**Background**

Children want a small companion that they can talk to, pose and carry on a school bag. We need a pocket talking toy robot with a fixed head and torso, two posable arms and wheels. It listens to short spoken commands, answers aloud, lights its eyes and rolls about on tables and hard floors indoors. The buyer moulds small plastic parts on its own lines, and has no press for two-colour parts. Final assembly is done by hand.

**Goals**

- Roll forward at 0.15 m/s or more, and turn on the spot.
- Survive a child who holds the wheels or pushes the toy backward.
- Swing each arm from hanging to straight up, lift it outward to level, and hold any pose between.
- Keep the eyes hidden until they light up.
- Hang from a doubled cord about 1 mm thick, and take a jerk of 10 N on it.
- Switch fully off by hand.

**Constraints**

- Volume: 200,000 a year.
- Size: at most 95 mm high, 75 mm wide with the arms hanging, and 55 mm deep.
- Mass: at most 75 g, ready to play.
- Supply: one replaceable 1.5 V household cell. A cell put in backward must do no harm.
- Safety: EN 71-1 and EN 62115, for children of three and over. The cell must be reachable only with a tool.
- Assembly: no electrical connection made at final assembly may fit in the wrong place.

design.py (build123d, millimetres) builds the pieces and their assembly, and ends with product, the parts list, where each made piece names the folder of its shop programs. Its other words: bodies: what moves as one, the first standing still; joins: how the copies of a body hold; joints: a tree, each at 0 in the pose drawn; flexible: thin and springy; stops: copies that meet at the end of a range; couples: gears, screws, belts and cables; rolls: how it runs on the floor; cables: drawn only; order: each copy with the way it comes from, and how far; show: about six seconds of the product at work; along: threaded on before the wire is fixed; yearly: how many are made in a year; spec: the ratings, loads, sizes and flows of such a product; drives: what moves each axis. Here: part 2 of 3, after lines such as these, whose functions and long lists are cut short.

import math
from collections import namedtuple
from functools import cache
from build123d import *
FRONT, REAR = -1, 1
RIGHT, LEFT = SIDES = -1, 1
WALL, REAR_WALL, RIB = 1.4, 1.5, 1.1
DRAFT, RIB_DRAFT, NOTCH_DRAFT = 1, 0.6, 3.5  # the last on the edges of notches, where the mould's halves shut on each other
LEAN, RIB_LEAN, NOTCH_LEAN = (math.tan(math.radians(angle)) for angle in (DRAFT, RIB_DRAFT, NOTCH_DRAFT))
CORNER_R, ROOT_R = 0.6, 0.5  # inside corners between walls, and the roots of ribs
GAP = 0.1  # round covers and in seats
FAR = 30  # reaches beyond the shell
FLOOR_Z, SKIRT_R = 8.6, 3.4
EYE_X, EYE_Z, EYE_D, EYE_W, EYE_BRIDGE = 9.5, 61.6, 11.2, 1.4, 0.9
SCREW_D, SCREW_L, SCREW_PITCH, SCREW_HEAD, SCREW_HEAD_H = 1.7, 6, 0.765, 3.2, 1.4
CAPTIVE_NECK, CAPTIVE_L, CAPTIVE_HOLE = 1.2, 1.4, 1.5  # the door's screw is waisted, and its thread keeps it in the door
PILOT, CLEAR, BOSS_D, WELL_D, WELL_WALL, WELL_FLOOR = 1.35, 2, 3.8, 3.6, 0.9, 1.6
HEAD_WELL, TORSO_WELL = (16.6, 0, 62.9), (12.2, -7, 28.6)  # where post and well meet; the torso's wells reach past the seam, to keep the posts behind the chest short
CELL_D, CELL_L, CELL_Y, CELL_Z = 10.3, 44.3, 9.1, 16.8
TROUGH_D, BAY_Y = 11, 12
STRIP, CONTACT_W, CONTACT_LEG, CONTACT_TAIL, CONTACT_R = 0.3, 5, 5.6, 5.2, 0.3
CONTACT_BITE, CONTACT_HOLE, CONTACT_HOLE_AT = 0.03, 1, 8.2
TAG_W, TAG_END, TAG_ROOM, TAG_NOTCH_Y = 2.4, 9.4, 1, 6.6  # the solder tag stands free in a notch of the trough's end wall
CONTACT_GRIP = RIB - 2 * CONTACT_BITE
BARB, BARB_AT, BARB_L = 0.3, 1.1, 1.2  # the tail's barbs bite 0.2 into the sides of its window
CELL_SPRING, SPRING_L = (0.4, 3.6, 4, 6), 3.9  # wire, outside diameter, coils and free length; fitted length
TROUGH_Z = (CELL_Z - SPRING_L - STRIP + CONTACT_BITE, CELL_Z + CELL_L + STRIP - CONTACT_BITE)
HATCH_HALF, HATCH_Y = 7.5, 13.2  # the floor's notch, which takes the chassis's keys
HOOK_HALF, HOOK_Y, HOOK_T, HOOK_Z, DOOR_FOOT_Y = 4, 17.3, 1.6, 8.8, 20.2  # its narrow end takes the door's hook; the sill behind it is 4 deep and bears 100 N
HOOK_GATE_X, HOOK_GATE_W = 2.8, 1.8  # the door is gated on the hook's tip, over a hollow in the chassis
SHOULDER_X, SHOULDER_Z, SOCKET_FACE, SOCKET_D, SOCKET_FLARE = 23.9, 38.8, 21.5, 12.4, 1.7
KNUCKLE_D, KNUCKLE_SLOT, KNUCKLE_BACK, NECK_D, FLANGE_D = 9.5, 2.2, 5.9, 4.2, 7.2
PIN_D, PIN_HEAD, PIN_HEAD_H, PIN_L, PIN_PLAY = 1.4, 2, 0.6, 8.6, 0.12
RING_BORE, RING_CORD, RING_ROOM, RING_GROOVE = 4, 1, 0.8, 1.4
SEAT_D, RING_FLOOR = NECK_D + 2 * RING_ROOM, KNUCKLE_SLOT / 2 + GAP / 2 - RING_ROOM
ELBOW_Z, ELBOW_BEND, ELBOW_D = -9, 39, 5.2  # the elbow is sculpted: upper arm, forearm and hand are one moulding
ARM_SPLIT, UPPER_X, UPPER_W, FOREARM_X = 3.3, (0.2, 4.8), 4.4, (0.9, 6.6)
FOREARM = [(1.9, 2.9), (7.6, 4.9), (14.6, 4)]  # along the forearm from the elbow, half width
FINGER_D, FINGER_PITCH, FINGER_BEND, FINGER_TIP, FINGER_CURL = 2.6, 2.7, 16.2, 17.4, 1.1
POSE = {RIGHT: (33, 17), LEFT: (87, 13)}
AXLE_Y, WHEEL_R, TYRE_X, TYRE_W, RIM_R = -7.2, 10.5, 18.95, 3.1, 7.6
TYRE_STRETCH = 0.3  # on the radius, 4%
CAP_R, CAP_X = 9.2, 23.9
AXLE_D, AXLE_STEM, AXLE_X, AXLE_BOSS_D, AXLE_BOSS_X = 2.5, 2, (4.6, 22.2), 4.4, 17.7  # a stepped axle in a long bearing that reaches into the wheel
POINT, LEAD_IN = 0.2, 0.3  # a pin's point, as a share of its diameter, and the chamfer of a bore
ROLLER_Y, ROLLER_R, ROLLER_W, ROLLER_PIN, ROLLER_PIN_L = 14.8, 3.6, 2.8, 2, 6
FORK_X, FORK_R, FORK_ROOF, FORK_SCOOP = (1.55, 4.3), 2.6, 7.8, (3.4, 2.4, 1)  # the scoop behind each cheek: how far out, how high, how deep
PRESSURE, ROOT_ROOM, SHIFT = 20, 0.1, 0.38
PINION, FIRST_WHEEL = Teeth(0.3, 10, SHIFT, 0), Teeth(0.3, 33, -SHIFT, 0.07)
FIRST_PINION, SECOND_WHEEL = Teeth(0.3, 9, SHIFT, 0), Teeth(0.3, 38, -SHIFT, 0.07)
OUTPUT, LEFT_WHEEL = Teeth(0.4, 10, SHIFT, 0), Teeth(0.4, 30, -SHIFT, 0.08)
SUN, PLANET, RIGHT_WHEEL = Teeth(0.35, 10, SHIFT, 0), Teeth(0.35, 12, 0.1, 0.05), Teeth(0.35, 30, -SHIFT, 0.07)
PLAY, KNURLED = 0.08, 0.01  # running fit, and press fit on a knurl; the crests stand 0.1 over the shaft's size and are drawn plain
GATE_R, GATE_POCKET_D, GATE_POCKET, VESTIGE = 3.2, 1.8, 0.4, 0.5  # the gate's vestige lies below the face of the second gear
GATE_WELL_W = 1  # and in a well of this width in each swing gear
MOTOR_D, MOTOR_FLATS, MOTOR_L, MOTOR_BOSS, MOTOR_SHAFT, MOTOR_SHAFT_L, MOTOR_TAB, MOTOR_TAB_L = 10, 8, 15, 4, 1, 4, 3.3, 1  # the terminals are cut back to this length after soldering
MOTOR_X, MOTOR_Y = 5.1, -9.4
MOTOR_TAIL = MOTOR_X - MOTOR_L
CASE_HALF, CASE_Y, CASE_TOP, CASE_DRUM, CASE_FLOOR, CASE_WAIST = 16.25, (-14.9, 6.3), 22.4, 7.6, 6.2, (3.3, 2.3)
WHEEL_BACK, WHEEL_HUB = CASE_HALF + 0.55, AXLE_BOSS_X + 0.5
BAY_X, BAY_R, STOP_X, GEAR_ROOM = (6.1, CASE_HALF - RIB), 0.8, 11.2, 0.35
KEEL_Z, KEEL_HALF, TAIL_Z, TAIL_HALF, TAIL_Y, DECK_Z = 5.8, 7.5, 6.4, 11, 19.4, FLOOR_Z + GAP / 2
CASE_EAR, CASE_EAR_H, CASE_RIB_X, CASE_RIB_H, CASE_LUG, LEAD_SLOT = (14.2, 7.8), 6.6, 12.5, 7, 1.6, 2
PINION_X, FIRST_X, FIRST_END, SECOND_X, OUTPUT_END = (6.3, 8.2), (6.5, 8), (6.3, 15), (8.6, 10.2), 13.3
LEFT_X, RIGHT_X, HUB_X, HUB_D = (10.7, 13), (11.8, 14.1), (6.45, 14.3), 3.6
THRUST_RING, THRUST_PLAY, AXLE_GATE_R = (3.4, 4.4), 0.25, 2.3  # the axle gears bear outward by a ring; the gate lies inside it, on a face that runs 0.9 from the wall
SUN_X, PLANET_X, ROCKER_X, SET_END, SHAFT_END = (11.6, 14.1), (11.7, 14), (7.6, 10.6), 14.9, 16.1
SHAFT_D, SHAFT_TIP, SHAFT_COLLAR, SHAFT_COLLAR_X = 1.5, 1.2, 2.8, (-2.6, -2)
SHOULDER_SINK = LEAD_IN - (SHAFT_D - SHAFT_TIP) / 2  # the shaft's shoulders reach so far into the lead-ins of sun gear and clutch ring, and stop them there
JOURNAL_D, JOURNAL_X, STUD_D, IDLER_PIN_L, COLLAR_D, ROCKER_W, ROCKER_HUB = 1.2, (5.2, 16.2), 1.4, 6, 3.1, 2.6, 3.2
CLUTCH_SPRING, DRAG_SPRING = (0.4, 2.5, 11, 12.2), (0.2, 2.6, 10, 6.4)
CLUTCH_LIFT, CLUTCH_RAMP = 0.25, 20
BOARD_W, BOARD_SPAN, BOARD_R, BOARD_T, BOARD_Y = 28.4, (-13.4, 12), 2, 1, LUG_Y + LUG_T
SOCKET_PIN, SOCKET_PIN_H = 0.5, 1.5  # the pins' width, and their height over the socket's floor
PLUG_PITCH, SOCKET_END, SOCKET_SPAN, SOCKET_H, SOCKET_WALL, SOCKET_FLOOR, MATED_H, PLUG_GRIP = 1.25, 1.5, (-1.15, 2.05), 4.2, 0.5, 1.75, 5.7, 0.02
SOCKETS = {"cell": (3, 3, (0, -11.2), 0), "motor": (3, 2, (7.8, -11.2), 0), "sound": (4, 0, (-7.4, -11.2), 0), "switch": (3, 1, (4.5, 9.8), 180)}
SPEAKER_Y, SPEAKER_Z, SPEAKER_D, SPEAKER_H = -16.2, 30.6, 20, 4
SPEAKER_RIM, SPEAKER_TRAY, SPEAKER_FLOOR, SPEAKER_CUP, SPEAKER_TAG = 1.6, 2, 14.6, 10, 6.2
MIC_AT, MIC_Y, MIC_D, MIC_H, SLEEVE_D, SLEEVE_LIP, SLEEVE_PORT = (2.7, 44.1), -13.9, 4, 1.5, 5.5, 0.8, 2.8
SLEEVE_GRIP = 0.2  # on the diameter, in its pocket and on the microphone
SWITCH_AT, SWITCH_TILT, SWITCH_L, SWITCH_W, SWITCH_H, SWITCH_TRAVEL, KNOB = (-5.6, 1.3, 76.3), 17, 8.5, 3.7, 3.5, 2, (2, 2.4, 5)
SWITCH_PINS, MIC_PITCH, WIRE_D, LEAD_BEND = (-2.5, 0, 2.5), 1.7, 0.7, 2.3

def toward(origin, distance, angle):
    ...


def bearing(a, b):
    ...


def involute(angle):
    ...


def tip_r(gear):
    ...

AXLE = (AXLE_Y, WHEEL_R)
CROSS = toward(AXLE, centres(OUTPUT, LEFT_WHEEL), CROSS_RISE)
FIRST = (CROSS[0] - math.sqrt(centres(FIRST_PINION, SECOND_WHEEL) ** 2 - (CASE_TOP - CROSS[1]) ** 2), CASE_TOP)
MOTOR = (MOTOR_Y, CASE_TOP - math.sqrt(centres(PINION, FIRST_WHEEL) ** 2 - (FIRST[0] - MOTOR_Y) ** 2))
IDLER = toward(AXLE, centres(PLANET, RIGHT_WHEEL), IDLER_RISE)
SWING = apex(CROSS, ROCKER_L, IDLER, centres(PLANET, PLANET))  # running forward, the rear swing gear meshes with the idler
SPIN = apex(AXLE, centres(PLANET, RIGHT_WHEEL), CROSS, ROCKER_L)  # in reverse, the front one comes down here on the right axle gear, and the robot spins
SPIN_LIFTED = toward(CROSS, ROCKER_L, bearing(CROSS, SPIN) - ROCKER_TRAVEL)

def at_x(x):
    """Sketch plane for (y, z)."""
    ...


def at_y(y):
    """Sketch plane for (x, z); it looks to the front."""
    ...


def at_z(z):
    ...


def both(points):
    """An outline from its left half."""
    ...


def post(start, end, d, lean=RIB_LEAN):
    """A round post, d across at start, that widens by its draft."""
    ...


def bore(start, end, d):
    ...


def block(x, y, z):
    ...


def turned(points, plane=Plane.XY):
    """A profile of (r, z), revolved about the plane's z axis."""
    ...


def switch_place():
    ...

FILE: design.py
# ---------------------------------------------------------------- arms
def make_knuckle():
    r, neck = KNUCKLE_D / 2, -KNUCKLE_BACK - WALL - 4 * GAP
    with BuildPart() as knuckle:
        with BuildSketch():
            with BuildLine():
                Polyline((0, r), (-KNUCKLE_BACK - GAP / 2, r), (-KNUCKLE_BACK, NECK_D / 2), (neck + GAP / 2, NECK_D / 2), (neck, FLANGE_D / 2), (neck - WALL, FLANGE_D / 2), (neck - WALL - GAP, 0), (r, 0))
                RadiusArc((r, 0), (0, r), -r)
            make_face()
        revolve(axis=Axis.X)
        add(knuckle_slot(), mode=Mode.SUBTRACT)
        add(knuckle_bores(), mode=Mode.SUBTRACT)
    return knuckle.part


def knuckle_slot():
    r = KNUCKLE_D / 2
    with BuildPart() as slot:
        with BuildSketch(at_x(-r - GAP / 2)):
            Rectangle(KNUCKLE_SLOT - GAP, 2 * KNUCKLE_D)
        extrude(amount=FAR, taper=-RIB_DRAFT)
    return slot.part


def knuckle_bores():
    r = KNUCKLE_D / 2
    return [bore((0, -FAR, 0), (0, FAR, 0), PIN_D - KNURLED), bore((0, -FAR, 0), (0, -r + PIN_HEAD_H, 0), PIN_HEAD + GAP / 2), bore((0, FAR, 0), (0, r - 1, 0), PIN_HEAD)]


PIN_PROFILE = [(0, 0), (PIN_HEAD / 2 - 0.2, 0), (PIN_HEAD / 2, 0.2), (PIN_HEAD / 2, PIN_HEAD_H), (PIN_D / 2, PIN_HEAD_H), (PIN_D / 2, PIN_L - 0.3), (PIN_D / 2 - 0.2, PIN_L), (0, PIN_L)]


def make_shoulder_pin():
    with BuildPart() as pin:
        add(turned(PIN_PROFILE))
    return pin.part


def forearm_plane(x):
    """Sketch plane across the arm's thickness, at the elbow, with its own x down the forearm."""
    bend = math.radians(ELBOW_BEND)
    return Plane((x, 0, ELBOW_Z), x_dir=(0, -math.sin(bend), -math.cos(bend)), z_dir=(1, 0, 0))


def forearm_outline(x, inset, corner):
    (root, a), (middle, b), (wrist, c) = FOREARM
    with BuildSketch(forearm_plane(x)) as outline:
        with BuildLine():
            for s in SIDES:
                ThreePointArc((root + inset, s * (a - inset * 0.7)), (middle, s * (b - inset)), (wrist - inset, s * (c - inset * 0.9)))
            Line((root + inset, inset * 0.7 - a), (root + inset, a - inset * 0.7))
            ThreePointArc((wrist - inset, inset * 0.9 - c), (wrist + 0.5 - inset, 0), (wrist - inset, c - inset * 0.9))
        make_face()
        fillet(outline.vertices(), corner)
    return outline.sketch


def arm_pockets():
    """The arm is cored out from its inner side."""
    with BuildPart() as pockets:
        loft([forearm_outline(x, inset, 0.5) for x, inset in ((FOREARM_X[0] - 1, 0.95), (ARM_SPLIT + 0.5, 1.15), (FOREARM_X[1] - 1.4, 2))], ruled=True)
        with BuildSketch(at_x(UPPER_X[0] - 1)):
            with Locations((0, ELBOW_Z + 0.9)):
                SlotOverall(4.4, 2.3, rotation=90)
        extrude(amount=UPPER_X[1] - UPPER_X[0] - 0.3, taper=DRAFT)
    return pockets.part


def make_left_arm():
    r, (inner, outer) = KNUCKLE_D / 2 - 0.05, FOREARM_X
    with BuildPart() as tongue:
        Sphere(r, rotation=(90, 0, 0))
        with BuildSketch(at_y(0)):
            Polygon((0, 0), (0, -r - 1), (UPPER_X[1] - 0.3, -r - 1), (r - 0.6, -1.6), align=None)
        extrude(amount=KNUCKLE_SLOT, both=True)
        with BuildSketch(at_z(0)):
            Polygon(*[(x, s * (KNUCKLE_SLOT / 2 - GAP / 2 - abs(x) * RIB_LEAN)) for s in SIDES for x in (s * -6, 0, s * 6)], align=None)
        extrude(amount=2 * r, both=True, mode=Mode.INTERSECT)
    with BuildPart() as upper:
        with BuildSketch(at_x(ARM_SPLIT)) as outline:
            with Locations((0, -KNUCKLE_D / 2 - GAP)):
                RectangleRounded(UPPER_W, -ELBOW_Z - KNUCKLE_D / 2, 0.4, align=(Align.CENTER, Align.MAX))
        extrude(outline.sketch, UPPER_X[1] - ARM_SPLIT, taper=DRAFT)
        extrude(outline.sketch, UPPER_X[0] - ARM_SPLIT, taper=DRAFT)
        add(turned([(0, UPPER_X[0] + GAP), (ELBOW_D / 2 - 0.4, UPPER_X[0] + GAP), (ELBOW_D / 2 - GAP, UPPER_X[0] + 0.5), (ELBOW_D / 2, ARM_SPLIT), (ELBOW_D / 2 - GAP, outer - 1.4), (ELBOW_D / 2 - 0.5, outer - 1),
                    (1.6, outer - 0.9), (1.4, outer - 0.3), (0, outer - GAP)], forearm_plane(0)))
    with BuildPart() as arm:
        loft([forearm_outline(x, inset, 1.1) for x, inset in ((inner, 0.15), (ARM_SPLIT, 0))], ruled=True)
        loft([forearm_outline(x, inset, corner) for x, inset, corner in ((ARM_SPLIT, 0, 1.1), (outer - 2, 0.15, 1.1), (outer - 0.9, 0.6, 1), (outer - 0.25, 1.3, 0.9), (outer, 2.1, 0.7))])
        with BuildSketch(forearm_plane(outer - 0.6)):  # the armour plate, with two grooves
            Polygon((4.6, -1.9), (8.5, -3.1), (11.8, 0), (8.5, 3.1), (4.6, 1.9), align=None)
        extrude(amount=1.9, taper=28)
        with BuildSketch(forearm_plane(outer + 0.8)):
            with Locations((6.7, 0), (8.4, 0)):
                Rectangle(0.5, FAR)
        extrude(amount=1, mode=Mode.SUBTRACT)
        hand = forearm_plane(ARM_SPLIT)
        for k in (-1, 0, 1):
            out = 0.5 * (k == 0)
            root, joint, tip = [hand.from_local_coords(p) for p in ((FOREARM[2][0] - 1.2, k * FINGER_PITCH * 0.95, 0.3), (FINGER_BEND + out - 0.6, k * FINGER_PITCH, 0.3), (FINGER_TIP + out, k * FINGER_PITCH, 0.3 - FINGER_CURL))]
            add([bore(root, joint, FINGER_D - 0.2), bore(joint, tip, FINGER_D - 0.4)])
            with Locations(joint):
                Sphere(FINGER_D / 2)
            with Locations(tip):
                Sphere(FINGER_D / 2 - 0.15)
        add([upper.part, tongue.part])
        add([arm_pockets(), bore((0, -FAR, 0), (0, FAR, 0), PIN_D + PIN_PLAY)], mode=Mode.SUBTRACT)
        with BuildSketch(at_y(RING_FLOOR)):  # the friction ring's groove
            Circle((RING_BORE + RING_CORD + RING_GROOVE) / 2)
            Circle((RING_BORE + RING_CORD - RING_GROOVE) / 2, mode=Mode.SUBTRACT)
        extrude(amount=-RING_CORD, mode=Mode.SUBTRACT)
    return arm.part


def make_right_arm():
    with BuildPart() as arm:
        add(make_left_arm().mirror(Plane.YZ))
    return arm.part


# ---------------------------------------------------------------- wheels
def make_wheel():
    """Along z, which is the robot's x."""
    inner, outer, hub, seat = TYRE_X - TYRE_W / 2, TYRE_X + TYRE_W / 2, AXLE_D / 2 + 1, (AXLE_D - KNURLED) / 2
    back = WHEEL_BACK
    with BuildPart() as wheel:
        with BuildSketch(Plane.XZ):
            with BuildLine():
                Polyline((CAP_R, outer + 0.7), (CAP_R, outer + 0.05), (RIM_R, outer), (RIM_R, inner), (RIM_R + 0.7, inner - 0.05), (RIM_R + 0.7, back), (RIM_R - RIB, back), (RIM_R - RIB - GAP, outer + 0.6))
                ThreePointArc((RIM_R - RIB - GAP, outer + 0.6), (4.2, CAP_X - 1.7), (hub + GAP, CAP_X - 1.35))
                Polyline((hub + GAP, CAP_X - 1.35), (hub, WHEEL_HUB), (seat + LEAD_IN, WHEEL_HUB), (seat, WHEEL_HUB + LEAD_IN), (seat, AXLE_X[1]), (0, AXLE_X[1]), (0, CAP_X))
                ThreePointArc((0, CAP_X), (3, CAP_X - 0.15), (5.9, CAP_X - 0.65))
                Line((5.9, CAP_X - 0.65), (6.3, CAP_X - 1.1))
                ThreePointArc((6.3, CAP_X - 1.1), (7.9, CAP_X - 1.75), (CAP_R, outer + 0.7))
            make_face()
        revolve(axis=Axis.Z)
    return wheel.part


def make_tyre():
    with BuildPart() as tyre:
        with BuildSketch(Plane.XZ) as profile:
            with Locations((RIM_R - TYRE_STRETCH, 0)):
                Rectangle(WHEEL_R - RIM_R + TYRE_STRETCH, TYRE_W, align=(Align.MIN, Align.CENTER))
            fillet(profile.vertices().group_by(Axis.X)[-1], 1.3)
            fillet(profile.vertices().group_by(Axis.X)[0], 0.5)
        revolve(axis=Axis.Z)
    return tyre.part


def dowel(d, length):
    """A pin with a lead-in at each end."""
    with BuildPart() as pin:
        Cylinder(d / 2, length, align=(Align.CENTER, Align.CENTER, Align.MIN))
        chamfer(pin.edges().filter_by(GeomType.CIRCLE), POINT * d)
    return pin.part


AXLE_PROFILE = [(0, AXLE_X[0]), (AXLE_STEM / 2 - 0.4, AXLE_X[0]), (AXLE_STEM / 2, AXLE_X[0] + 0.4), (AXLE_STEM / 2, HUB_X[1]), (AXLE_D / 2, HUB_X[1]),
                (AXLE_D / 2, AXLE_X[1] - 0.4), (AXLE_D / 2 - 0.4, AXLE_X[1]), (0, AXLE_X[1])]


def make_axle():
    """Along z, which is the robot's x. It bottoms in the wheel; then its stem goes through the outer bearing into the gear, up to the shoulder."""
    with BuildPart() as axle:
        add(turned(AXLE_PROFILE))
    return axle.part


def make_roller_pin():
    return dowel(ROLLER_PIN, ROLLER_PIN_L)


def seat(d, z):
    """A bore along z, with a lead-in at each end."""
    r = d / 2
    return turned([(0, z[0]), (r + LEAD_IN, z[0]), (r, z[0] + LEAD_IN), (r, z[1] - LEAD_IN), (r + LEAD_IN, z[1]), (0, z[1])])


def make_roller():
    with BuildPart() as roller:
        Cylinder(ROLLER_R, ROLLER_W - 0.6)
        fillet(roller.edges().filter_by(GeomType.CIRCLE), 0.9)
        Cylinder(ROLLER_PIN / 2 + 0.7, ROLLER_W)
        add(seat(ROLLER_PIN - KNURLED, (-ROLLER_W / 2, ROLLER_W / 2)), mode=Mode.SUBTRACT)
    return roller.part


# ---------------------------------------------------------------- drive: the chassis's underside is open to view
def case_outline(inset):
    """The gear case seen from above; its waist clears the cell's trough."""
    (x, y), slant = CASE_WAIST, inset * math.tan(math.pi / 8)
    return both([(CASE_HALF - inset, CASE_Y[0] + inset), (CASE_HALF - inset, CASE_Y[1] - inset), (x + CASE_Y[1] - y + slant, CASE_Y[1] - inset), (x + slant, y - inset)])


def case_plan(inset):
    """A tapered prism of the gear case, from its rim down."""
    with BuildPart() as part:
        with BuildSketch(at_z(CASE_TOP)) as plan:
            Polygon(*case_outline(inset), align=None)
            fillet(plan.vertices(), 0.5)
        extrude(amount=-CASE_TOP, taper=RIB_DRAFT)
    return part.part


def case_side(inset):
    """The gear case seen from the side: a drum round the axle, and a floor that rises behind it."""
    r = CASE_DRUM - inset
    with BuildPart() as part:
        with BuildSketch(at_x(0)):
            with Locations(AXLE):
                Circle(r)
            Polygon((-FAR, WHEEL_R + 1), (AXLE_Y - r + 0.05, WHEEL_R), (AXLE_Y, CASE_FLOOR + inset), (CASE_Y[1] + 1, FLOOR_Z + inset), (CASE_Y[1] + 1, FAR), (-FAR, FAR), align=None)
        extrude(amount=FAR, both=True)
        with BuildSketch(at_y(0)):  # the raised middle
            Polygon(*both([(KEEL_HALF + inset / 2 + 3.8, inset), (KEEL_HALF + inset / 2, KEEL_Z + inset)]), align=None)
        extrude(amount=FAR, both=True, mode=Mode.SUBTRACT)
    return part.part


def over_tail(top):
    """All above the tail's deck, between sides that lean outward."""
    with BuildPart() as part:
        with BuildSketch(at_y(0)):
            Polygon(*both([(TAIL_HALF, DECK_Z), (TAIL_HALF + NOTCH_LEAN * (top - DECK_Z), top)]), align=None)
        extrude(amount=-2 * FAR)
    return part.part


def case_waist():
    """The recess above the tail; its draft runs the other way."""
    with BuildPart() as waist:
        with BuildSketch(at_z(DECK_Z)):
            corners = case_outline(0)[2:4]
            Polygon(*both([*corners[::-1], (CASE_HALF, corners[0][1]), (CASE_HALF, FAR)]), align=None)
        extrude(amount=FAR, taper=-RIB_DRAFT)
        fillet(waist.faces().sort_by(Axis.Z)[0].edges().filter_by_position(Axis.Y, 0, CASE_Y[1] - 1), CORNER_R)
        add(over_tail(FAR), mode=Mode.INTERSECT)
    return waist.part


def case_rib(x, y, top=CASE_TOP):
    """A rib in the case, of this size at its top."""
    with BuildPart() as rib:
        with BuildSketch(at_z(top)):
            with Locations((sum(x) / 2, sum(y) / 2)):
                Rectangle(abs(x[1] - x[0]), y[1] - y[0])
        extrude(amount=-top, taper=-RIB_DRAFT)
    return rib.part


def drop_slot(at, d, x):
    """A round seat that opens upward, with a lead-in at the case's rim."""
    (y, z), r = at, d / 2
    wide = r + RIB_LEAN * (CASE_TOP - z)
    with BuildPart() as slot:
        with BuildSketch(at_x(min(x))):
            with BuildLine():
                ThreePointArc((y - r, z), (y, z - r), (y + r, z))
                Polyline((y + r, z), (y + wide, CASE_TOP - LEAD_IN), (y + wide + 2 * LEAD_IN, CASE_TOP + LEAD_IN), (y - wide - 2 * LEAD_IN, CASE_TOP + LEAD_IN), (y - wide, CASE_TOP - LEAD_IN), (y - r, z))
            make_face()
        extrude(amount=abs(x[1] - x[0]))
    return slot.part


def motor_saddle():
    """The room of the motor's can, which stands on edge between its flats."""
    y, z = MOTOR
    half, r = MOTOR_FLATS / 2 + GAP / 4, MOTOR_D / 2 + GAP / 4
    low, wide = z - math.sqrt(r * r - half * half), half + 0.15
    with BuildPart() as saddle:
        with BuildSketch(at_x(-BAY_X[0] - 1)):
            with BuildLine():
                ThreePointArc((y - half, low), (y, z - r), (y + half, low))
                Polyline((y + half, low), (y + wide, CASE_TOP + 1), (y - wide, CASE_TOP + 1), (y - half, low))
            make_face()
        extrude(amount=BAY_X[0])
    return saddle.part


def rocker_stop():
    """The rocker rocks on the sloping top of this wall, one arm landing at each end of its swing. The wall also carries the idler's pin."""
    front, rear = bearing(CROSS, SPIN), bearing(CROSS, SWING)
    edge = [toward(toward(CROSS, ROCKER_W / 2, way + side), out, way) for way, side, out in ((front, 90, 3), (front, 90, 2), (rear, -90, 2), (rear, -90, FAR / 3))]
    relief = [(y, z - 0.7) for y, z in (toward(edge[1], 0.4, rear), toward(edge[2], 0.4, front))]
    with BuildPart() as wall:
        add(case_rib((-STOP_X, 1 - STOP_X), (edge[0][0], CASE_Y[1]), CROSS[1]))
        with BuildSketch(at_x(0)):
            Polygon(*edge[:2], *relief, *edge[2:], (edge[3][0], 0), (-FAR, 0), (-FAR, edge[0][1]), align=None)
        extrude(amount=-FAR, mode=Mode.INTERSECT)
    return wall.part


def case_bay(outline):
    """One bay of the case from its outline at the rim, with all corners rounded."""
    with BuildPart() as plan:
        with BuildSketch(at_z(CASE_TOP)):
            Polygon(*outline, align=None)
        extrude(amount=-CASE_TOP, taper=RIB_DRAFT)
        fillet(plan.edges().filter_by(lambda edge: edge.bounding_box().size.Z > WHEEL_R), BAY_R)
    with BuildPart() as bay:
        add(case_side(1))
        fillet(bay.edges().filter_by(Axis.X).filter_by_position(Axis.Y, CASE_Y[0] + 2, 0), 2 * ROOT_R)
        add(plan.part, mode=Mode.INTERSECT)
        fillet(bay.edges(Select.NEW).filter_by(lambda edge: edge.bounding_box().max.Z < CROSS[1]), ROOT_R)
    return bay.part

@cache
def case_rooms():
    """What is hollow in the case. Two cross walls carry the axles' inner ends and the motor, and part the gear bays from the motor bay."""
    (outer, front), (_, rear), (slant, _), (_, waist) = case_outline(RIB)[:4]
    left_bay = case_bay([(BAY_X[0], front), (outer, front), (outer, rear), (slant, rear), (BAY_X[0], rear - slant + BAY_X[0])])
    with BuildPart() as rooms:
        add(left_bay.mirror(Plane.YZ))
        add([rocker_stop(), case_rib((MOTOR_TAIL - 1.5 * GAP, MOTOR_TAIL - RIB), (CASE_Y[0], MOTOR_Y - 2), MOTOR[1] + 2)], mode=Mode.SUBTRACT)  # and a rib behind the motor's tail
        fillet(rooms.edges(Select.NEW), CORNER_R / 2)
        add([left_bay, case_bay(both([(MOTOR_X + GAP, front), (MOTOR_X + GAP, waist)]))])
        add([motor_saddle(), drop_slot(MOTOR, MOTOR_BOSS + GAP / 2, (0, BAY_X[0] + 1)), drop_slot(CROSS, DRAG_SPRING[1] + 2 * GEAR_ROOM, (-BAY_X[0] - 1, BAY_X[0] + 1))])
        for x in ((-STOP_X + 0.5, 0.2 - PLANET_X[0]), (-0.2 - PLANET_X[1], -CASE_HALF)):  # two pads keep the idler in line
            add(case_rib(x, (IDLER[0] - 1.3, IDLER[0] + 1.3), IDLER[1] + 1.2), mode=Mode.SUBTRACT)
        for hand in SIDES:  # and one under each axle takes the thrust of its gear's ring
            add(case_rib((hand * (HUB_X[1] + THRUST_PLAY), hand * (CASE_HALF - RIB / 2)), (AXLE_Y - RIB, AXLE_Y + RIB), WHEEL_R - THRUST_RING[0]), mode=Mode.SUBTRACT)
    return rooms.part


def first_seats():
    """The first gear's journals run half in the chassis and half in the cover."""
    return bore((0, *FIRST), (FAR, *FIRST), JOURNAL_D + PLAY)


def cross_slots():
    """The cross shaft is dropped into these with all that it carries, and the cover's fingers close them."""
    return [drop_slot(CROSS, SHAFT_TIP + PLAY, (hand * SET_END, hand * (CASE_HALF + 1))) for hand in SIDES]


def case_bores(hand):
    """The holes that one side core makes, with their lead-ins."""
    def hole(at, d, mouth, end, stem=None):
        r = d / 2
        step = [(r, HUB_X[1]), (stem / 2 + LEAD_IN, HUB_X[1] - 1), (stem / 2 + LEAD_IN, HUB_X[0] - GAP), (stem / 2, HUB_X[0] - GAP - LEAD_IN), (stem / 2, end)] if stem else [(r, end)]
        return turned([(0, FAR), (r + LEAD_IN, FAR), (r + LEAD_IN, mouth), (r, mouth - LEAD_IN), *step, (0, end)], Plane((0, *at), z_dir=(hand, 0, 0)))

    holes = [hole(AXLE, AXLE_D + PLAY, AXLE_BOSS_X, AXLE_X[0], AXLE_STEM + PLAY), hole((ROLLER_Y, ROLLER_R), ROLLER_PIN + 2 * PLAY, FORK_X[1] - GAP, 1)]
    return holes + [hole(IDLER, STUD_D - KNURLED, CASE_HALF - GAP, STOP_X - 1.3)] * (hand == RIGHT)


def fork_scoops():
    """Each cheek is scooped out from behind."""
    out, high, deep = FORK_SCOOP
    with BuildPart() as scoops:
        for y, half, grow in ((ROLLER_Y + FORK_R - deep, FORK_X[0] - GAP, 0), (ROLLER_Y + FORK_R + 0.3, out + 0.3, 0.4)):
            with BuildSketch(at_y(y)):
                with Locations((0, ROLLER_R + 0.3)):
                    RectangleRounded(2 * half, high + grow, 0.4)
        loft(ruled=True)
    return scoops.part


def hook_hollow():
    """Room in the tail's deck for the vestige on the door's hook."""
    x = HOOK_GATE_X - HOOK_GATE_W / 2 - 0.3
    return block((x, x + HOOK_GATE_W + 0.8), (HOOK_Y - HOOK_T - 1, HOOK_Y + 0.3), (HOOK_Z - VESTIGE - 2 * GAP, HOOK_Z))


def make_chassis():
    with BuildPart() as fork:
        with BuildSketch(at_x(0)):
            with Locations((ROLLER_Y, ROLLER_R)):
                Circle(FORK_R)
            Polygon((ROLLER_Y - FORK_R + 0.02, ROLLER_R - 0.3), (ROLLER_Y + FORK_R - 0.02, ROLLER_R - 0.3), (ROLLER_Y + FORK_R + 0.3, TAIL_Z + 1), (ROLLER_Y - FORK_R - 1, TAIL_Z + 1), align=None)
        extrude(amount=FAR, both=True)
        with BuildSketch(at_y(ROLLER_Y)):
            Polygon(*both([(FORK_X[1] - GAP, 0), (FORK_X[1] + GAP / 2, DECK_Z)]), align=None)
        extrude(amount=FAR, both=True, mode=Mode.INTERSECT)
        add(fork_scoops(), mode=Mode.SUBTRACT)
    with BuildPart() as chassis:
        add(case_plan(0))
        add(case_side(0), mode=Mode.INTERSECT)
        add(over_tail(CASE_TOP) & block((-FAR, FAR), (0, CASE_Y[1]), (0, FAR)))
        add(case_waist(), mode=Mode.SUBTRACT)
        with BuildSketch(at_z(DECK_Z)):  # the tail
            with Locations((0, (AXLE_Y + TAIL_Y) / 2)):
                RectangleRounded(2 * TAIL_HALF, TAIL_Y - AXLE_Y, 5.5)
        extrude(amount=TAIL_Z - DECK_Z, taper=15)
        fillet(chassis.edges().filter_by(Axis.X).filter_by_position(Axis.Y, AXLE_Y + CASE_DRUM - 1.5, AXLE_Y + CASE_DRUM), ROOT_R)  # the creases behind the drum
        with BuildSketch(at_z(DECK_Z)):  # keys in the rear shell's floor
            with Locations(*[(s * (HATCH_HALF - RIB / 2), HATCH_Y - 3) for s in SIDES]):
                Rectangle(RIB, 5)
        extrude(amount=1)
        add(fork.part)
        with BuildSketch(at_z(0)):
            with Locations((0, ROLLER_Y - ROLLER_R - 0.8)):
                Rectangle(2 * FORK_X[0] + GAP, FAR, align=(Align.CENTER, Align.MIN))
        extrude(amount=FORK_ROOF, taper=RIB_DRAFT, mode=Mode.SUBTRACT)
        for hand in SIDES:
            x, y = hand * CASE_EAR[0], CASE_EAR[1]
            with BuildSketch(at_z(CASE_TOP)):
                with Locations((x, y - 1)):
                    SlotCenterToCenter(2, BOSS_D + GAP, rotation=90)
            extrude(amount=-CASE_EAR_H, taper=RIB_DRAFT)
            add(bore((x, y, FAR), (x, y, CASE_TOP - CASE_EAR_H + 1), PILOT), mode=Mode.SUBTRACT)
            add(block((hand * (CASE_RIB_X - 2), hand * (CASE_RIB_X + 2)), (CASE_Y[0] - CASE_LUG, CASE_Y[0] + 0.5), (CASE_TOP - RIB, CASE_TOP)))
            add(block((hand * (CASE_RIB_X + RIB / 2 + GAP), hand * (CASE_RIB_X + 2)), (CASE_Y[0] - CASE_LUG - 1, CASE_Y[0]), (CASE_TOP - RIB, CASE_TOP)))
            add(post((hand * AXLE_BOSS_X, *AXLE), (hand * (CASE_HALF - RIB / 2), *AXLE), AXLE_BOSS_D, 2 * LEAN))
        add(case_rooms(), mode=Mode.SUBTRACT)
        add([*case_bores(RIGHT), *case_bores(LEFT), *cross_slots(), first_seats(), hook_hollow()], mode=Mode.SUBTRACT)
    return chassis.part


def gear_hood(grow):
    """The room over the first gear, with the seat of its inner journal and room for the gate's vestige on that, grown all round."""
    wheel, pinion = (tip_r(gear) + GEAR_ROOM + grow for gear in (FIRST_WHEEL, FIRST_PINION))
    inner, step, outer = BAY_X[0] - grow, FIRST_X[1] + GEAR_ROOM + grow, BAY_X[1] + grow
    journal, nose = (JOURNAL_D + PLAY) / 2 + grow, JOURNAL_X[0] - VESTIGE - GEAR_ROOM - grow
    with BuildPart() as hood:
        add(turned([(0, nose), (journal, nose + GAP / 2), (journal, inner), (wheel, inner + GAP), (wheel, step - GAP), (pinion, step), (pinion, outer - GAP / 2), (0, outer)], Plane((0, *FIRST), x_dir=(0, 0, -1), z_dir=(1, 0, 0))))
        split(bisect_by=at_z(CASE_TOP), keep=Keep.TOP)
    return hood.part


def make_gearbox_cover():
    back = CASE_Y[0] + RIB + 0.2
    with BuildPart() as cover:
        with BuildSketch(at_z(CASE_TOP)):
            Polygon(*both([(KEEL_HALF - 1, back), (KEEL_HALF + 1, CASE_Y[0]), (CASE_RIB_X - 2, CASE_Y[0]), (CASE_RIB_X - 2, CASE_Y[0] - CASE_LUG), (CASE_RIB_X + 2, CASE_Y[0] - CASE_LUG), *case_outline(0)[:4]]), align=None)
            with Locations(*[(s * CASE_EAR[0], CASE_EAR[1] - 1) for s in SIDES]):
                SlotCenterToCenter(2, BOSS_D + GAP, rotation=90)
            with Locations(*[(s * CASE_EAR[0], CASE_EAR[1]) for s in SIDES]):
                Circle(CLEAR / 2, mode=Mode.SUBTRACT)
            with Locations((MOTOR_TAIL + GAP - FAR / 2, MOTOR_Y)):  # the motor's leads are laid in from the side
                SlotOverall(FAR, LEAD_SLOT, mode=Mode.SUBTRACT)
        extrude(amount=RIB)
        add(gear_hood(1))
        add([gear_hood(0), first_seats() & block((FIRST_X[1], FAR), (-FAR, FAR), (0, FAR))], mode=Mode.SUBTRACT)
        add(bore((SECOND_X[0] - GEAR_ROOM, *CROSS), (SECOND_X[1] + GEAR_ROOM, *CROSS), 2 * (tip_r(SECOND_WHEEL) + GEAR_ROOM)), mode=Mode.SUBTRACT)
        # Three fingers close the slots of cross shaft and motor, and with two lips they set the cover on the chassis
        fingers = [((s * BAY_X[1], s * CASE_HALF), CROSS[0], SHAFT_TIP + PLAY + GAP / 2, CROSS[1] + (SHAFT_TIP + PLAY) / 2) for s in SIDES]
        fingers.append(((MOTOR_X + GAP / 2, MOTOR_X + GAP / 2 + RIB), MOTOR_Y, MOTOR_BOSS + GAP / 2, MOTOR[1] + (MOTOR_BOSS + GAP / 2) / 2))
        fingers += [((s * (BAY_X[1] - RIB), s * (BAY_X[1] - GAP / 2)), CASE_Y[0] + RIB + BAY_R + 1.2, 2.4, CASE_TOP - 1.6) for s in SIDES]
        for x, y, width, tip in fingers:
            with BuildSketch(at_z(CASE_TOP)):
                with Locations((sum(x) / 2, y)):
                    Rectangle(abs(x[1] - x[0]), width)
            extrude(amount=tip - CASE_TOP, taper=RIB_DRAFT)
    return cover.part


def teeth(gear, z=0):
    """An involute spur gear's outline at the height z, with a tooth on its x axis."""
    angle, pitch = math.radians(PRESSURE), gear.module * gear.count / 2
    base, root, tip = pitch * math.cos(angle), pitch - gear.module * (1 - gear.shift) - ROOT_ROOM, tip_r(gear)

    def half(r):
        thick = math.pi / 2 + 2 * gear.shift * math.tan(angle) - gear.thinned / gear.module
        return math.degrees(thick / gear.count + involute(angle) - involute(math.acos(min(base / r, 1))))

    low = max(base, root + 0.02)
    step, edges = 360 / gear.count, []
    for at in (k * step for k in range(gear.count)):
        for s in SIDES:
            foot, *flank = [toward((0, 0), r, at + s * half(max(r, low))) for r in (root, low, (low + tip) / 2, tip)]
            edges += [Edge.make_line(foot, flank[0]), Edge.make_three_point_arc(*flank)]
        edges.append(Edge.make_three_point_arc(*[toward((0, 0), tip, at + s * half(tip)) for s in (-1, 0, 1)]))
        edges.append(Edge.make_three_point_arc(*[toward((0, 0), root, at + a) for a in (half(low), step / 2, step - half(low))]))
    with BuildSketch(at_z(z)) as outline:
        add(Face(Wire(edges)))
    return outline.sketch


def spur_gear(hole, toothed, plain=(), gate=None):
    """Along z, which is measured from the middle of the robot. toothed: rows of teeth, from and to; plain: hubs and collars as diameter, root and end; gate: the face that has the gate's pocket."""
    ends = [z for _, *span in (*toothed, *plain) for z in span]
    with BuildPart() as gear:
        for each, start, end in toothed:
            extrude(teeth(each, start), end - start, dir=(0, 0, 1))
        for d, root, end in plain:
            add(post((0, 0, end), (0, 0, root), d))
        if hole:
            add(seat(hole, (min(ends), max(ends))), mode=Mode.SUBTRACT)
        if gate:
            add(bore((GATE_R, 0, gate - GATE_POCKET), (GATE_R, 0, gate + GATE_POCKET), GATE_POCKET_D), mode=Mode.SUBTRACT)
    return gear.part


def make_pinion():
    """The collar keeps the thin rim under the teeth from splitting on its knurl."""
    return spur_gear(MOTOR_SHAFT - KNURLED, [(PINION, *PINION_X)], [(COLLAR_D, PINION_X[1], MOTOR_X + MOTOR_SHAFT_L)])


def make_first_gear():
    """Its pinion is too small for a bore, so it is solid, and runs on two moulded journals."""
    with BuildPart() as gear:
        add(spur_gear(None, [(FIRST_WHEEL, *FIRST_X), (FIRST_PINION, FIRST_X[1], FIRST_END[1])], [(COLLAR_D, FIRST_X[0], FIRST_END[0])]))
        with Locations((0, 0, JOURNAL_X[0])):
            add(dowel(JOURNAL_D, JOURNAL_X[1] - JOURNAL_X[0]))
    return gear.part


def clutch_ridge():
    """A flat vee across the face between second gear and clutch ring."""
    half = CLUTCH_LIFT / math.tan(math.radians(CLUTCH_RAMP))
    with BuildPart() as ridge:
        with BuildSketch(at_x(0)):
            Polygon((-half, OUTPUT_END), (0, OUTPUT_END - CLUTCH_LIFT), (half, OUTPUT_END), align=None)
        extrude(amount=FAR, both=True)
    return ridge.part


def make_second_gear():
    """Free on the cross shaft. The clutch spring presses its groove onto the clutch ring's ridge, which rides out when a wheel is forced."""
    with BuildPart() as gear:
        add(spur_gear(SHAFT_D + PLAY, [(SECOND_WHEEL, *SECOND_X), (OUTPUT, SECOND_X[1], OUTPUT_END)], gate=SECOND_X[0]))
        add(clutch_ridge(), mode=Mode.SUBTRACT)
    return gear.part


def make_clutch_ring():
    with BuildPart() as ring:
        add(spur_gear(SHAFT_TIP - KNURLED, [], [(COLLAR_D, OUTPUT_END, SET_END)]))
        add(clutch_ridge() & turned([(SHAFT_TIP / 2 + LEAD_IN, 0), (COLLAR_D / 2, 0), (COLLAR_D / 2, SET_END), (SHAFT_TIP / 2 + LEAD_IN, SET_END)]))
    return ring.part


def make_sun_gear():
    """Its flange keeps the swing gears on their studs."""
    return spur_gear(SHAFT_TIP - KNURLED, [(SUN, *SUN_X)], [(2 * tip_r(SUN) + GAP, SUN_X[1], SET_END)])


def axle_gear(wheel, x):
    with BuildPart() as gear:
        add(spur_gear(AXLE_STEM - KNURLED, [(wheel, *x)], [(HUB_D, root, end) for root, end in zip(x, HUB_X)]))
        with BuildSketch(at_z(HUB_X[1])):
            Circle(THRUST_RING[1])
            Circle(THRUST_RING[0], mode=Mode.SUBTRACT)
        extrude(amount=x[1] - HUB_X[1])
        if x[1] < RIGHT_X[1]:  # a spoke from hub to ring carries the gate
            with BuildSketch(at_z(RIGHT_X[1])):
                with Locations((AXLE_STEM / 2 + LEAD_IN, 0)):
                    Rectangle(sum(THRUST_RING) / 2 - AXLE_STEM / 2 - LEAD_IN, GATE_POCKET_D, align=(Align.MIN, Align.CENTER))
            extrude(amount=x[1] - RIGHT_X[1])
    return gear.part


def make_left_axle_gear():
    return axle_gear(LEFT_WHEEL, LEFT_X)


def make_right_axle_gear():
    return axle_gear(RIGHT_WHEEL, RIGHT_X)


def gate_well(grow):
    """A well from the swing gear's bore out along one tooth, grown all round."""
    with BuildPart() as well:
        with BuildSketch(at_z(PLANET_X[0] + VESTIGE + grow)):
            Rectangle(tip_r(PLANET) + GEAR_ROOM + grow, GATE_WELL_W + 2 * grow, align=(Align.MIN, Align.CENTER))
        extrude(amount=-2 * VESTIGE, taper=-NOTCH_DRAFT)
    return well.part


def make_swing_gear():
    """Two ride on the rocker, and a third is the idler. The gate's vestige lies in a well, below the face that runs on rocker or pad."""
    with BuildPart() as gear:
        add(spur_gear(STUD_D + PLAY, [(PLANET, *PLANET_X)]))
        add(gate_well(0), mode=Mode.SUBTRACT)
    return gear.part


SHAFT_PROFILE = [(0, -SHAFT_END), (SHAFT_TIP / 2 - 0.2, -SHAFT_END), (SHAFT_TIP / 2, 0.2 - SHAFT_END), (SHAFT_TIP / 2, -SUN_X[0] - SHOULDER_SINK), (SHAFT_D / 2, -SUN_X[0] - SHOULDER_SINK),
                 (SHAFT_D / 2, SHAFT_COLLAR_X[0]), (SHAFT_COLLAR / 2, SHAFT_COLLAR_X[0]), (SHAFT_COLLAR / 2, SHAFT_COLLAR_X[1]), (SHAFT_D / 2, SHAFT_COLLAR_X[1]),
                 (SHAFT_D / 2, OUTPUT_END + SHOULDER_SINK), (SHAFT_TIP / 2, OUTPUT_END + SHOULDER_SINK), (SHAFT_TIP / 2, SHAFT_END - 0.2), (SHAFT_TIP / 2 - 0.2, SHAFT_END), (0, SHAFT_END)]


def make_cross_shaft():
    """The collar seats both springs. Sun gear and clutch ring are pressed on, each from its own end and up to a shoulder."""
    with BuildPart() as shaft:
        add(turned(SHAFT_PROFILE))
    return shaft.part


def make_idler_pin():
    return dowel(STUD_D, IDLER_PIN_L)


def make_rocker():
    """Along z, outward from the middle of the robot. The drag spring presses it against the sun gear, so that it turns with the shaft until an arm lands on the stop."""
    studs = [(CROSS[0] - y, z - CROSS[1]) for y, z in (SWING, SPIN_LIFTED)]
    with BuildPart() as rocker:
        with BuildSketch(at_z(ROCKER_X[1])):
            for stud in studs:
                SlotCenterPoint((stud[0] / 2, stud[1] / 2), stud, ROCKER_W)
            Circle(ROCKER_HUB / 2 + GAP)
        extrude(amount=SUN_X[0] - ROCKER_X[1])
        add(post((0, 0, ROCKER_X[0]), (0, 0, ROCKER_X[1]), ROCKER_HUB))
        for stud in studs:
            add(turned([(0, SUN_X[0]), (STUD_D / 2, SUN_X[0]), (STUD_D / 2, PLANET_X[1] - LEAD_IN), (STUD_D / 2 - LEAD_IN, PLANET_X[1]), (0, PLANET_X[1])], Plane(stud)))
        add(seat(SHAFT_D + PLAY, (ROCKER_X[0], SUN_X[0])), mode=Mode.SUBTRACT)
    return rocker.part


def coil(spring, length):
    wire, outer, _, _ = spring
    with BuildPart() as tube:
        Cylinder(outer / 2, length, align=(Align.CENTER, Align.CENTER, Align.MIN))
        Hole(outer / 2 - wire)
    return tube.part


def make_clutch_spring():
    return coil(CLUTCH_SPRING, SECOND_X[0] - SHAFT_COLLAR_X[1])


def make_drag_spring():
    return coil(DRAG_SPRING, ROCKER_X[0] + SHAFT_COLLAR_X[0])


# ---------------------------------------------------------------- electrics
def make_board():
    with BuildPart() as board:
        with BuildSketch():
            with Locations((0, sum(BOARD_SPAN) / 2)):
                RectangleRounded(BOARD_W, BOARD_SPAN[1] - BOARD_SPAN[0], BOARD_R)
            with Locations(*[(s * EYE_X, 0) for s in SIDES]):
                Circle(CLEAR / 2, mode=Mode.SUBTRACT)
        extrude(amount=BOARD_T)
    return board.part


def make_cell_contact():
    """A clip over the trough's end wall. The cell's side is z = 0 to STRIP; y = 0 is the inside of the bend."""
    with BuildPart() as contact:
        with BuildSketch(at_x(0)) as side:
            Polygon((-CONTACT_LEG, 0), (0, 0), (0, -CONTACT_GRIP), (-CONTACT_TAIL, -CONTACT_GRIP), (-CONTACT_TAIL, -CONTACT_GRIP - STRIP), (STRIP, -CONTACT_GRIP - STRIP), (STRIP, STRIP), (-CONTACT_LEG, STRIP), align=None)
            fillet(side.vertices().group_by(Axis.X)[-2], CONTACT_R)
            fillet(side.vertices().group_by(Axis.X)[-1], CONTACT_R + STRIP)
        extrude(amount=CONTACT_W / 2, both=True)
        with BuildSketch(at_z(-CONTACT_GRIP)):
            Polygon(*both([(CONTACT_W / 2, -BARB_AT - BARB_L), (CONTACT_W / 2 + BARB, -BARB_AT)]), align=None)
            with Locations((0, -TAG_END)):
                Rectangle(TAG_W, TAG_END - CONTACT_TAIL, align=(Align.CENTER, Align.MIN))
            with Locations((0, -CONTACT_HOLE_AT)):
                Circle(CONTACT_HOLE / 2, mode=Mode.SUBTRACT)
        extrude(amount=-STRIP)
    return contact.part


def make_cell_spring():
    return coil(CELL_SPRING, SPRING_L)


def make_microphone_sleeve():
    outer, inner = (SLEEVE_D + SLEEVE_GRIP) / 2, (MIC_D - SLEEVE_GRIP) / 2
    with BuildPart() as sleeve:
        add(turned([(SLEEVE_PORT / 2, 0), (outer - GAP, 0), (outer, SLEEVE_LIP + MIC_H), (inner, SLEEVE_LIP + MIC_H), (inner, SLEEVE_LIP), (SLEEVE_PORT / 2, SLEEVE_LIP)]))
    return sleeve.part


# ---------------------------------------------------------------- bought parts
def make_screw():
    with BuildPart() as screw:
        add(turned([(0, -SCREW_L), (0.15, -SCREW_L), (SCREW_D / 2, 1.35 - SCREW_L), (SCREW_D / 2, 0), (SCREW_HEAD / 2, 0), (SCREW_HEAD / 2, 0.8), (1.1, SCREW_HEAD_H), (0, SCREW_HEAD_H)]))
        with BuildSketch(at_z(SCREW_HEAD_H)):
            Rectangle(1.8, 0.4)
            Rectangle(0.4, 1.8)
        extrude(amount=-0.8, mode=Mode.SUBTRACT)
    return screw.part


def make_door_screw():
    with BuildPart() as screw:
        add(make_screw())
        add(turned([(CAPTIVE_NECK / 2, 0), (SCREW_D, 0), (SCREW_D, -CAPTIVE_L), (CAPTIVE_NECK / 2, -CAPTIVE_L)]), mode=Mode.SUBTRACT)
    return screw.part


def make_friction_ring():
    with BuildPart() as ring:
        Torus((RING_BORE + RING_CORD) / 2, RING_CORD / 2)
    return ring.part


def make_cell():
    r = CELL_D / 2
    with BuildPart() as cell:
        add(turned([(0, 0), (r - 0.4, 0), (r, 0.5), (r, CELL_L - 1.7), (r - 0.4, CELL_L - 1.2), (1.85, CELL_L - 1.2), (1.85, CELL_L), (0, CELL_L)]))
    return cell.part


def make_motor():
    """The can's front lies on z = 0, its flats face y."""
    top = (Align.CENTER, Align.CENTER, Align.MAX)
    with BuildPart() as motor:
        with BuildSketch():
            Circle(MOTOR_D / 2)
            Rectangle(MOTOR_D, MOTOR_FLATS, mode=Mode.INTERSECT)
        extrude(amount=-MOTOR_L)
        fillet(motor.faces().sort_by(Axis.Z)[-1].edges(), 0.4)
        Cylinder(MOTOR_BOSS / 2, 2)
        with Locations((0, 0, -MOTOR_L)):
            Cylinder(1.5, 0.8, align=top)
            with Locations(*[(s * MOTOR_TAB, 0) for s in SIDES]):
                Box(0.3, 1.2, MOTOR_TAB_L, align=top)  # terminals
        Cylinder(MOTOR_SHAFT / 2 + 0.02, 6, mode=Mode.SUBTRACT)
    return motor.part


def make_motor_shaft():
    with BuildPart() as shaft:
        with Locations((0, 0, MOTOR_SHAFT_L)):
            Cylinder(MOTOR_SHAFT / 2, MOTOR_SHAFT_L + 2.9, align=(Align.CENTER, Align.CENTER, Align.MAX))
        chamfer(shaft.edges().group_by(Axis.Z)[-1], 0.1)
    return shaft.part


def make_switch():
    with BuildPart() as body:
        Box(SWITCH_L, SWITCH_W, SWITCH_H, align=(Align.CENTER, Align.CENTER, Align.MIN))
        with Locations((0, 0, SWITCH_H)):
            Box(KNOB[0] + SWITCH_TRAVEL, KNOB[1] + 0.2, 2, mode=Mode.SUBTRACT)
        with Locations(*[(x, 0, -1.2) for x in SWITCH_PINS]):
            Box(0.6, 0.4, 3)
    return body.part


def make_switch_knob():
    with BuildPart() as knob:
        with BuildSketch(at_z(SWITCH_H - 0.95)):
            with Locations((-SWITCH_TRAVEL / 2, 0)):
                SlotOverall(KNOB[1], KNOB[0], rotation=90)
        extrude(amount=KNOB[2] + 0.95)
        fillet(knob.faces().sort_by(Axis.Z)[-1].edges(), 0.7)
    return knob.part


def make_speaker():
    """The rim's front lies on z = 0, the sound goes to +z."""
    r, a, b = SPEAKER_D / 2, SPEAKER_D / 2 - SPEAKER_RIM, SPEAKER_FLOOR / 2
    with BuildPart() as basket:
        add(turned([(0, -SPEAKER_TRAY), (b, -SPEAKER_TRAY), (a - 0.8, -0.5), (a, -0.5), (a, 0), (r, 0), (r, -1), (a - 0.3, -1), (b + 0.4, -SPEAKER_TRAY - 0.5),
                    (SPEAKER_CUP / 2, -SPEAKER_TRAY - 0.5), (SPEAKER_CUP / 2, -SPEAKER_H), (0, -SPEAKER_H)]))
        with PolarLocations(SPEAKER_TAG, 6):
            Cylinder(0.8, FAR, mode=Mode.SUBTRACT)
        with Locations(*[(s * 1, SPEAKER_TAG, -SPEAKER_TRAY - 0.5) for s in SIDES]):
            Box(1.4, 1.6, 0.8, align=(Align.CENTER, Align.CENTER, Align.MAX))  # solder tags
    return basket.part


def make_speaker_cone():
    line = [(SPEAKER_D / 2 - SPEAKER_RIM - 0.02, -0.5), (7.5, -0.5), (6.8, -0.35), (6.2, -0.5), (3.6, -1.4), (2, -0.8), (0, -0.55)]
    with BuildPart() as cone:
        add(turned([*line, *[(r, z + 0.25) for r, z in reversed(line)]]))
    return cone.part


def socket_outline(ways, inset):
    """A socket seen from above; with an inset of its wall, the plug's nose with the key that lets it in one way only."""
    width, depth = (ways - 1) * PLUG_PITCH + 2 * SOCKET_END, SOCKET_SPAN[1] - SOCKET_SPAN[0]
    with BuildSketch(at_z(SOCKET_H)) as outline:
        with Locations((0, sum(SOCKET_SPAN) / 2)):
            Rectangle(width - 2 * inset, depth - 2 * inset)
        with Locations((0, SOCKET_SPAN[1])):
            Rectangle(width - 2 * SOCKET_END, 2 * SOCKET_WALL, align=(Align.CENTER, Align.MAX))
    return outline.sketch


def open_ways(name, z):
    """The middles of all ways but the key, at the height z."""
    ways, key, *_ = SOCKETS[name]
    return [((number - (ways + 1) / 2) * PLUG_PITCH, 0, z) for number in range(1, ways + 1) if number != key]


def socket(name):
    """It stands on z = 0, its pins on the x axis."""
    ways = SOCKETS[name][0]
    with BuildPart() as body:
        extrude(socket_outline(ways, 0), -SOCKET_H)
        extrude(socket_outline(ways, SOCKET_WALL), SOCKET_FLOOR - SOCKET_H, mode=Mode.SUBTRACT)
        with Locations(*open_ways(name, SOCKET_FLOOR)):
            Box(SOCKET_PIN, SOCKET_PIN, 2 * SOCKET_PIN_H)
    return body.part


def plug(name):
    """As it sits in its socket, which grips its nose."""
    ways = SOCKETS[name][0]
    with BuildPart() as body:
        extrude(socket_outline(ways, 0), MATED_H - SOCKET_H)
        extrude(socket_outline(ways, SOCKET_WALL - PLUG_GRIP), SOCKET_FLOOR - SOCKET_H)
        with Locations(*open_ways(name, MATED_H)):
            Box(0.9, 0.9, 1, mode=Mode.SUBTRACT)
        with Locations(*open_ways(name, SOCKET_FLOOR)):
            Box(SOCKET_PIN + 2 * GAP, SOCKET_PIN + 2 * GAP, 2 * (SOCKET_PIN_H + GAP), mode=Mode.SUBTRACT)
    return body.part


def make_cell_socket():
    return socket("cell")


def make_motor_socket():
    return socket("motor")


def make_sound_socket():
    return socket("sound")


def make_switch_socket():
    return socket("switch")


def make_cell_plug():
    return plug("cell")


def make_motor_plug():
    return plug("motor")


def make_sound_plug():
    return plug("sound")


def make_switch_plug():
    return plug("switch")


def make_microphone():
    """The front lies on z = 0, the solder pads behind."""
    with BuildPart() as mic:
        Cylinder(MIC_D / 2, MIC_H, align=(Align.CENTER, Align.CENTER, Align.MIN))
        fillet(mic.edges().filter_by(GeomType.CIRCLE), 0.2)
        Cylinder(0.4, 1, mode=Mode.SUBTRACT)
        with Locations(*[(s * MIC_PITCH / 2, 0, MIC_H) for s in SIDES]):
            Cylinder(0.5, 0.4)
    return mic.part


# ---------------------------------------------------------------- places
def on_shaft(x, at, phase=0, way=1):
    """A piece's z along the robot's x, its own x turned by phase from +y toward +z."""
    return Plane((x, *at), x_dir=(0, *toward((0, 0), 1, phase)), z_dir=(way, 0, 0)).location


def meshed(a, gear_a, phase_a, b, gear_b):
    """How the gear at b stands so that its teeth lie in the gaps of the gear at a."""
    line = bearing(a, b)
    return line + 180 + ((line - phase_a) * gear_a.count + 180) / gear_b.count


def facing(x, y, z, side):
    """A piece's z toward the front or the rear, its own y upward."""
    return Plane((x, y, z), x_dir=(-side, 0, 0), z_dir=(0, side, 0)).location


def shoulder(hand):
    return Location((hand * SHOULDER_X, 0, SHOULDER_Z), (-POSE[hand][0], 0, 0))


def arm_place(hand):
    return shoulder(hand) * Rot(0, -hand * POSE[hand][1], 0)


def contact_place(top):
    way = 1 if top else -1
    return Location((0, CELL_Y, TROUGH_Z[top] + way * CONTACT_BITE), (way * RIB_DRAFT, 180 * top, 0)) * Location((0, BAY_Y - CELL_Y + CONTACT_R, 0))


def spot(place, *point):
    return list((place * Location(point)).position)


def heading(place, *way):
    return list((place * Location(way)).position - place.position)


SECOND_PHASE = meshed(AXLE, LEFT_WHEEL, 0, CROSS, OUTPUT)
FIRST_PHASE = meshed(CROSS, SECOND_WHEEL, SECOND_PHASE, FIRST, FIRST_PINION)
MOTOR_PHASE = meshed(FIRST, FIRST_WHEEL, FIRST_PHASE, MOTOR, PINION)
IDLER_PHASE = meshed(AXLE, RIGHT_WHEEL, 0, IDLER, PLANET)
SWING_PHASE = meshed(IDLER, PLANET, IDLER_PHASE, SWING, PLANET)
SUN_PHASE = meshed(SWING, PLANET, SWING_PHASE, CROSS, SUN)
SPIN_PHASE = meshed(CROSS, SUN, SUN_PHASE, SPIN_LIFTED, PLANET)
BOARD_PLACE = facing(0, BOARD_Y, EYE_Z, REAR)
SPEAKER_PLACE = facing(0, SPEAKER_Y, SPEAKER_Z, FRONT)
MIC_PLACE = facing(MIC_AT[0], MIC_Y + SLEEVE_LIP, MIC_AT[1], REAR)


def socket_place(name):
    *_, at, turn = SOCKETS[name]
    return BOARD_PLACE * Location((*at, BOARD_T), (0, 0, turn))


def plug_pin(name, number):
    return spot(socket_place(name), (number - (SOCKETS[name][0] + 1) / 2) * PLUG_PITCH, 0, MATED_H)


def lead(colour, start, way, between, name, number, rising=1):
    """A 30 AWG lead from a terminal to its place in a plug, which it enters in a bend from below (rising 1) or from above (-1)."""
    x, y, z = plug_pin(name, number)
    bend = [((x, y + LEAD_BEND, z - rising * LEAD_BEND), (0, 0, rising))] * abs(rising)
    return {"d": WIRE_D, "finish": f"{colour} plastic", "through": [["frame", list(p), list(d)] for p, d in ((start, way), *between, *bend, ((x, y, z), FORE))]}

def leads():
    minus, plus = (spot(contact_place(top), 0, -CONTACT_HOLE_AT, -CONTACT_GRIP - STRIP - WIRE_D / 2) for top in (0, 1))
    beside, tail = (TROUGH_D / 2 + 2, CELL_Y - 1), MOTOR_TAIL - WIRE_D / 2
    out = [lead("red", plus, FORE, [], "cell", 1, -1),
           lead("black", minus, (1, 0.4, 0), [((*beside, minus[2] + LEAD_BEND + 1), UP), ((*beside, TORSO_WELL[2]), UP), ((beside[0] - 2, 2, SHOULDER_Z), (-0.4, -0.2, 1))], "cell", 2)]
    for k, (s, colour) in enumerate(zip(SIDES, ("red", "black"))):
        lower = s < 0  # this lead is glued to the end cap, and passes the bearing's boss on the side away from the swing gears
        x, y = tail - (MOTOR_TAB_L + GAP) * lower, MOTOR_Y - 0.9 * lower
        round_boss = [((x, MOTOR_Y - 1.5, MOTOR[1] + 0.2), UP)] * lower
        out.append(lead(colour, (tail, y, MOTOR[1] + s * MOTOR_TAB), UP, [*round_boss, ((x, MOTOR_Y, CASE_TOP + RIB / 2), UP), ((tail + 2, y, TORSO_WELL[2]), UP)], "motor", 1 + 2 * k))
        out.append(lead("white", spot(SPEAKER_PLACE, -s, SPEAKER_TAG, -SPEAKER_TRAY - 1.3), AFT, [], "sound", 4 - k))
        out.append(lead(colour, spot(MIC_PLACE, s * MIC_PITCH / 2, 0, MIC_H + 0.2), AFT, [((plug_pin("sound", 1 + k)[0], -2, MIC_AT[1]), AFT)], "sound", 1 + k))
        x, _, z = plug_pin("switch", 2 + k)
        low = z - 4 * LEAD_BEND  # the switch's leads hang in a loop between the two ribs, so that their plug can be held and put in
        loop = [((x - 0.8, LEAD_BEND + 0.5, z - 1.2 * LEAD_BEND), DOWN), ((x, LEAD_BEND, low), DOWN), ((x, 0, low - LEAD_BEND), FORE), ((x, -LEAD_BEND, low), UP)]
        out.append(lead("yellow", spot(switch_place(), SWITCH_PINS[k], 0, -2.7), heading(switch_place(), 0, 0, -1), loop, "switch", 2 + k))
    return out


def made(folder, material, finish, **more):
    return {"folder": folder, "material": material, "finish": finish, **more}


def hinge(name, on, at, axis=(1, 0, 0), **more):
    return {"name": name, "type": "hinge", "on": on, "moves": name, "at": list(at), "axis": list(axis), **more}


def mesh(follows, drive, driven, driving, between):
    return {"follows": follows, "drive": drive, "ratio": -driving.count / driven.count, "between": between}


def put(*copies, way=None, travel=FAR, **more):
    return {"put": list(copies), **({"from": list(way), "travel": travel} if way else {}), **more}


def meshing(copy, at, mate, clear=0.62):
    """A gear comes down beside its mate and moves into mesh along the line of centres."""
    return put(copy, path=[[0, *toward((0, 0), clear, bearing(mate, at))], [0, 0, FAR]])


BLUE, GREY, GEAR_WHITE = "#c9def5 plastic", "#7d8184 plastic", "#f2f0e6 plastic"
FORE, AFT, UP, DOWN, TO_LEFT, TO_RIGHT = (0, -1, 0), (0, 1, 0), (0, 0, 1), (0, 0, -1), (1, 0, 0), (-1, 0, 0)
HANDS = {RIGHT: ("right", 1), LEFT: ("left", 2)}
HINGE_RANGE = {RIGHT: [-21, 128], LEFT: [-25, 142]}
MOTOR_NAME = "brushed DC motor M20, flat can 8 x 10 x 15, 1 mm shaft with a knurled end, suppressed by a varistor, 1.5 V, 8000 rpm under load, 0.07 mN m rated, 0.3 mN m and 0.5 A stalled"
SWITCH_NAME = "slide switch SPDT 8.5 x 3.7, 2 mm travel, round knob 5, 0.5 A"
SPEAKER_NAME = "small loudspeaker 20 x 4, 50 ohm, 0.25 W"
MATES = {name: (f"{name.title()} socket-1", f"{name.title()} plug-1") for name in SOCKETS}

product = {
    "name": "Pocket talking toy robot",
    "yearly": 200000,
    "pieces": {
        "Front shell": made("front_shell", "ABS", BLUE),
        "Rear shell": made("rear_shell", "ABS", BLUE),
        "Battery door": made("battery_door", "ABS", BLUE),
        "Bezel": made("bezel", "ABS", GREY),
        "Visor": made("visor", "PC", "#8e939b clear plastic"),
        "Eye mask": made("eye_mask", "ABS", "#0b0b0d plastic"),
        "Eye lens": made("eye_lens", "PC", "#2b9bff translucent plastic"),
        "Headband": made("headband", "ABS", GREY),
        "Ear dome": made("ear_dome", "ABS", BLUE),
        "Knuckle": made("knuckle", "ABS", BLUE),
        "Shoulder pin": made("shoulder_pin", "cold-heading steel C10C", "nickel"),
        "Right arm": made("right_arm", "ABS", BLUE),
        "Left arm": made("left_arm", "ABS", BLUE),
        "Chassis": made("chassis", "ABS", BLUE),
        "Gearbox cover": made("gearbox_cover", "ABS", BLUE),
        "Pinion": made("pinion", "acetal (POM)", GEAR_WHITE),
        "First gear": made("first_gear", "acetal (POM)", GEAR_WHITE),
        "Second gear": made("second_gear", "acetal (POM)", GEAR_WHITE),
        "Left axle gear": made("left_axle_gear", "acetal (POM)", GEAR_WHITE),
        "Right axle gear": made("right_axle_gear", "acetal (POM)", GEAR_WHITE),
        "Swing gear": made("swing_gear", "acetal (POM)", GEAR_WHITE),
        "Sun gear": made("sun_gear", "acetal (POM)", GEAR_WHITE),
        "Clutch ring": made("clutch_ring", "PA6", "black plastic"),
        "Clutch spring": made("clutch_spring", "spring steel", "nickel"),
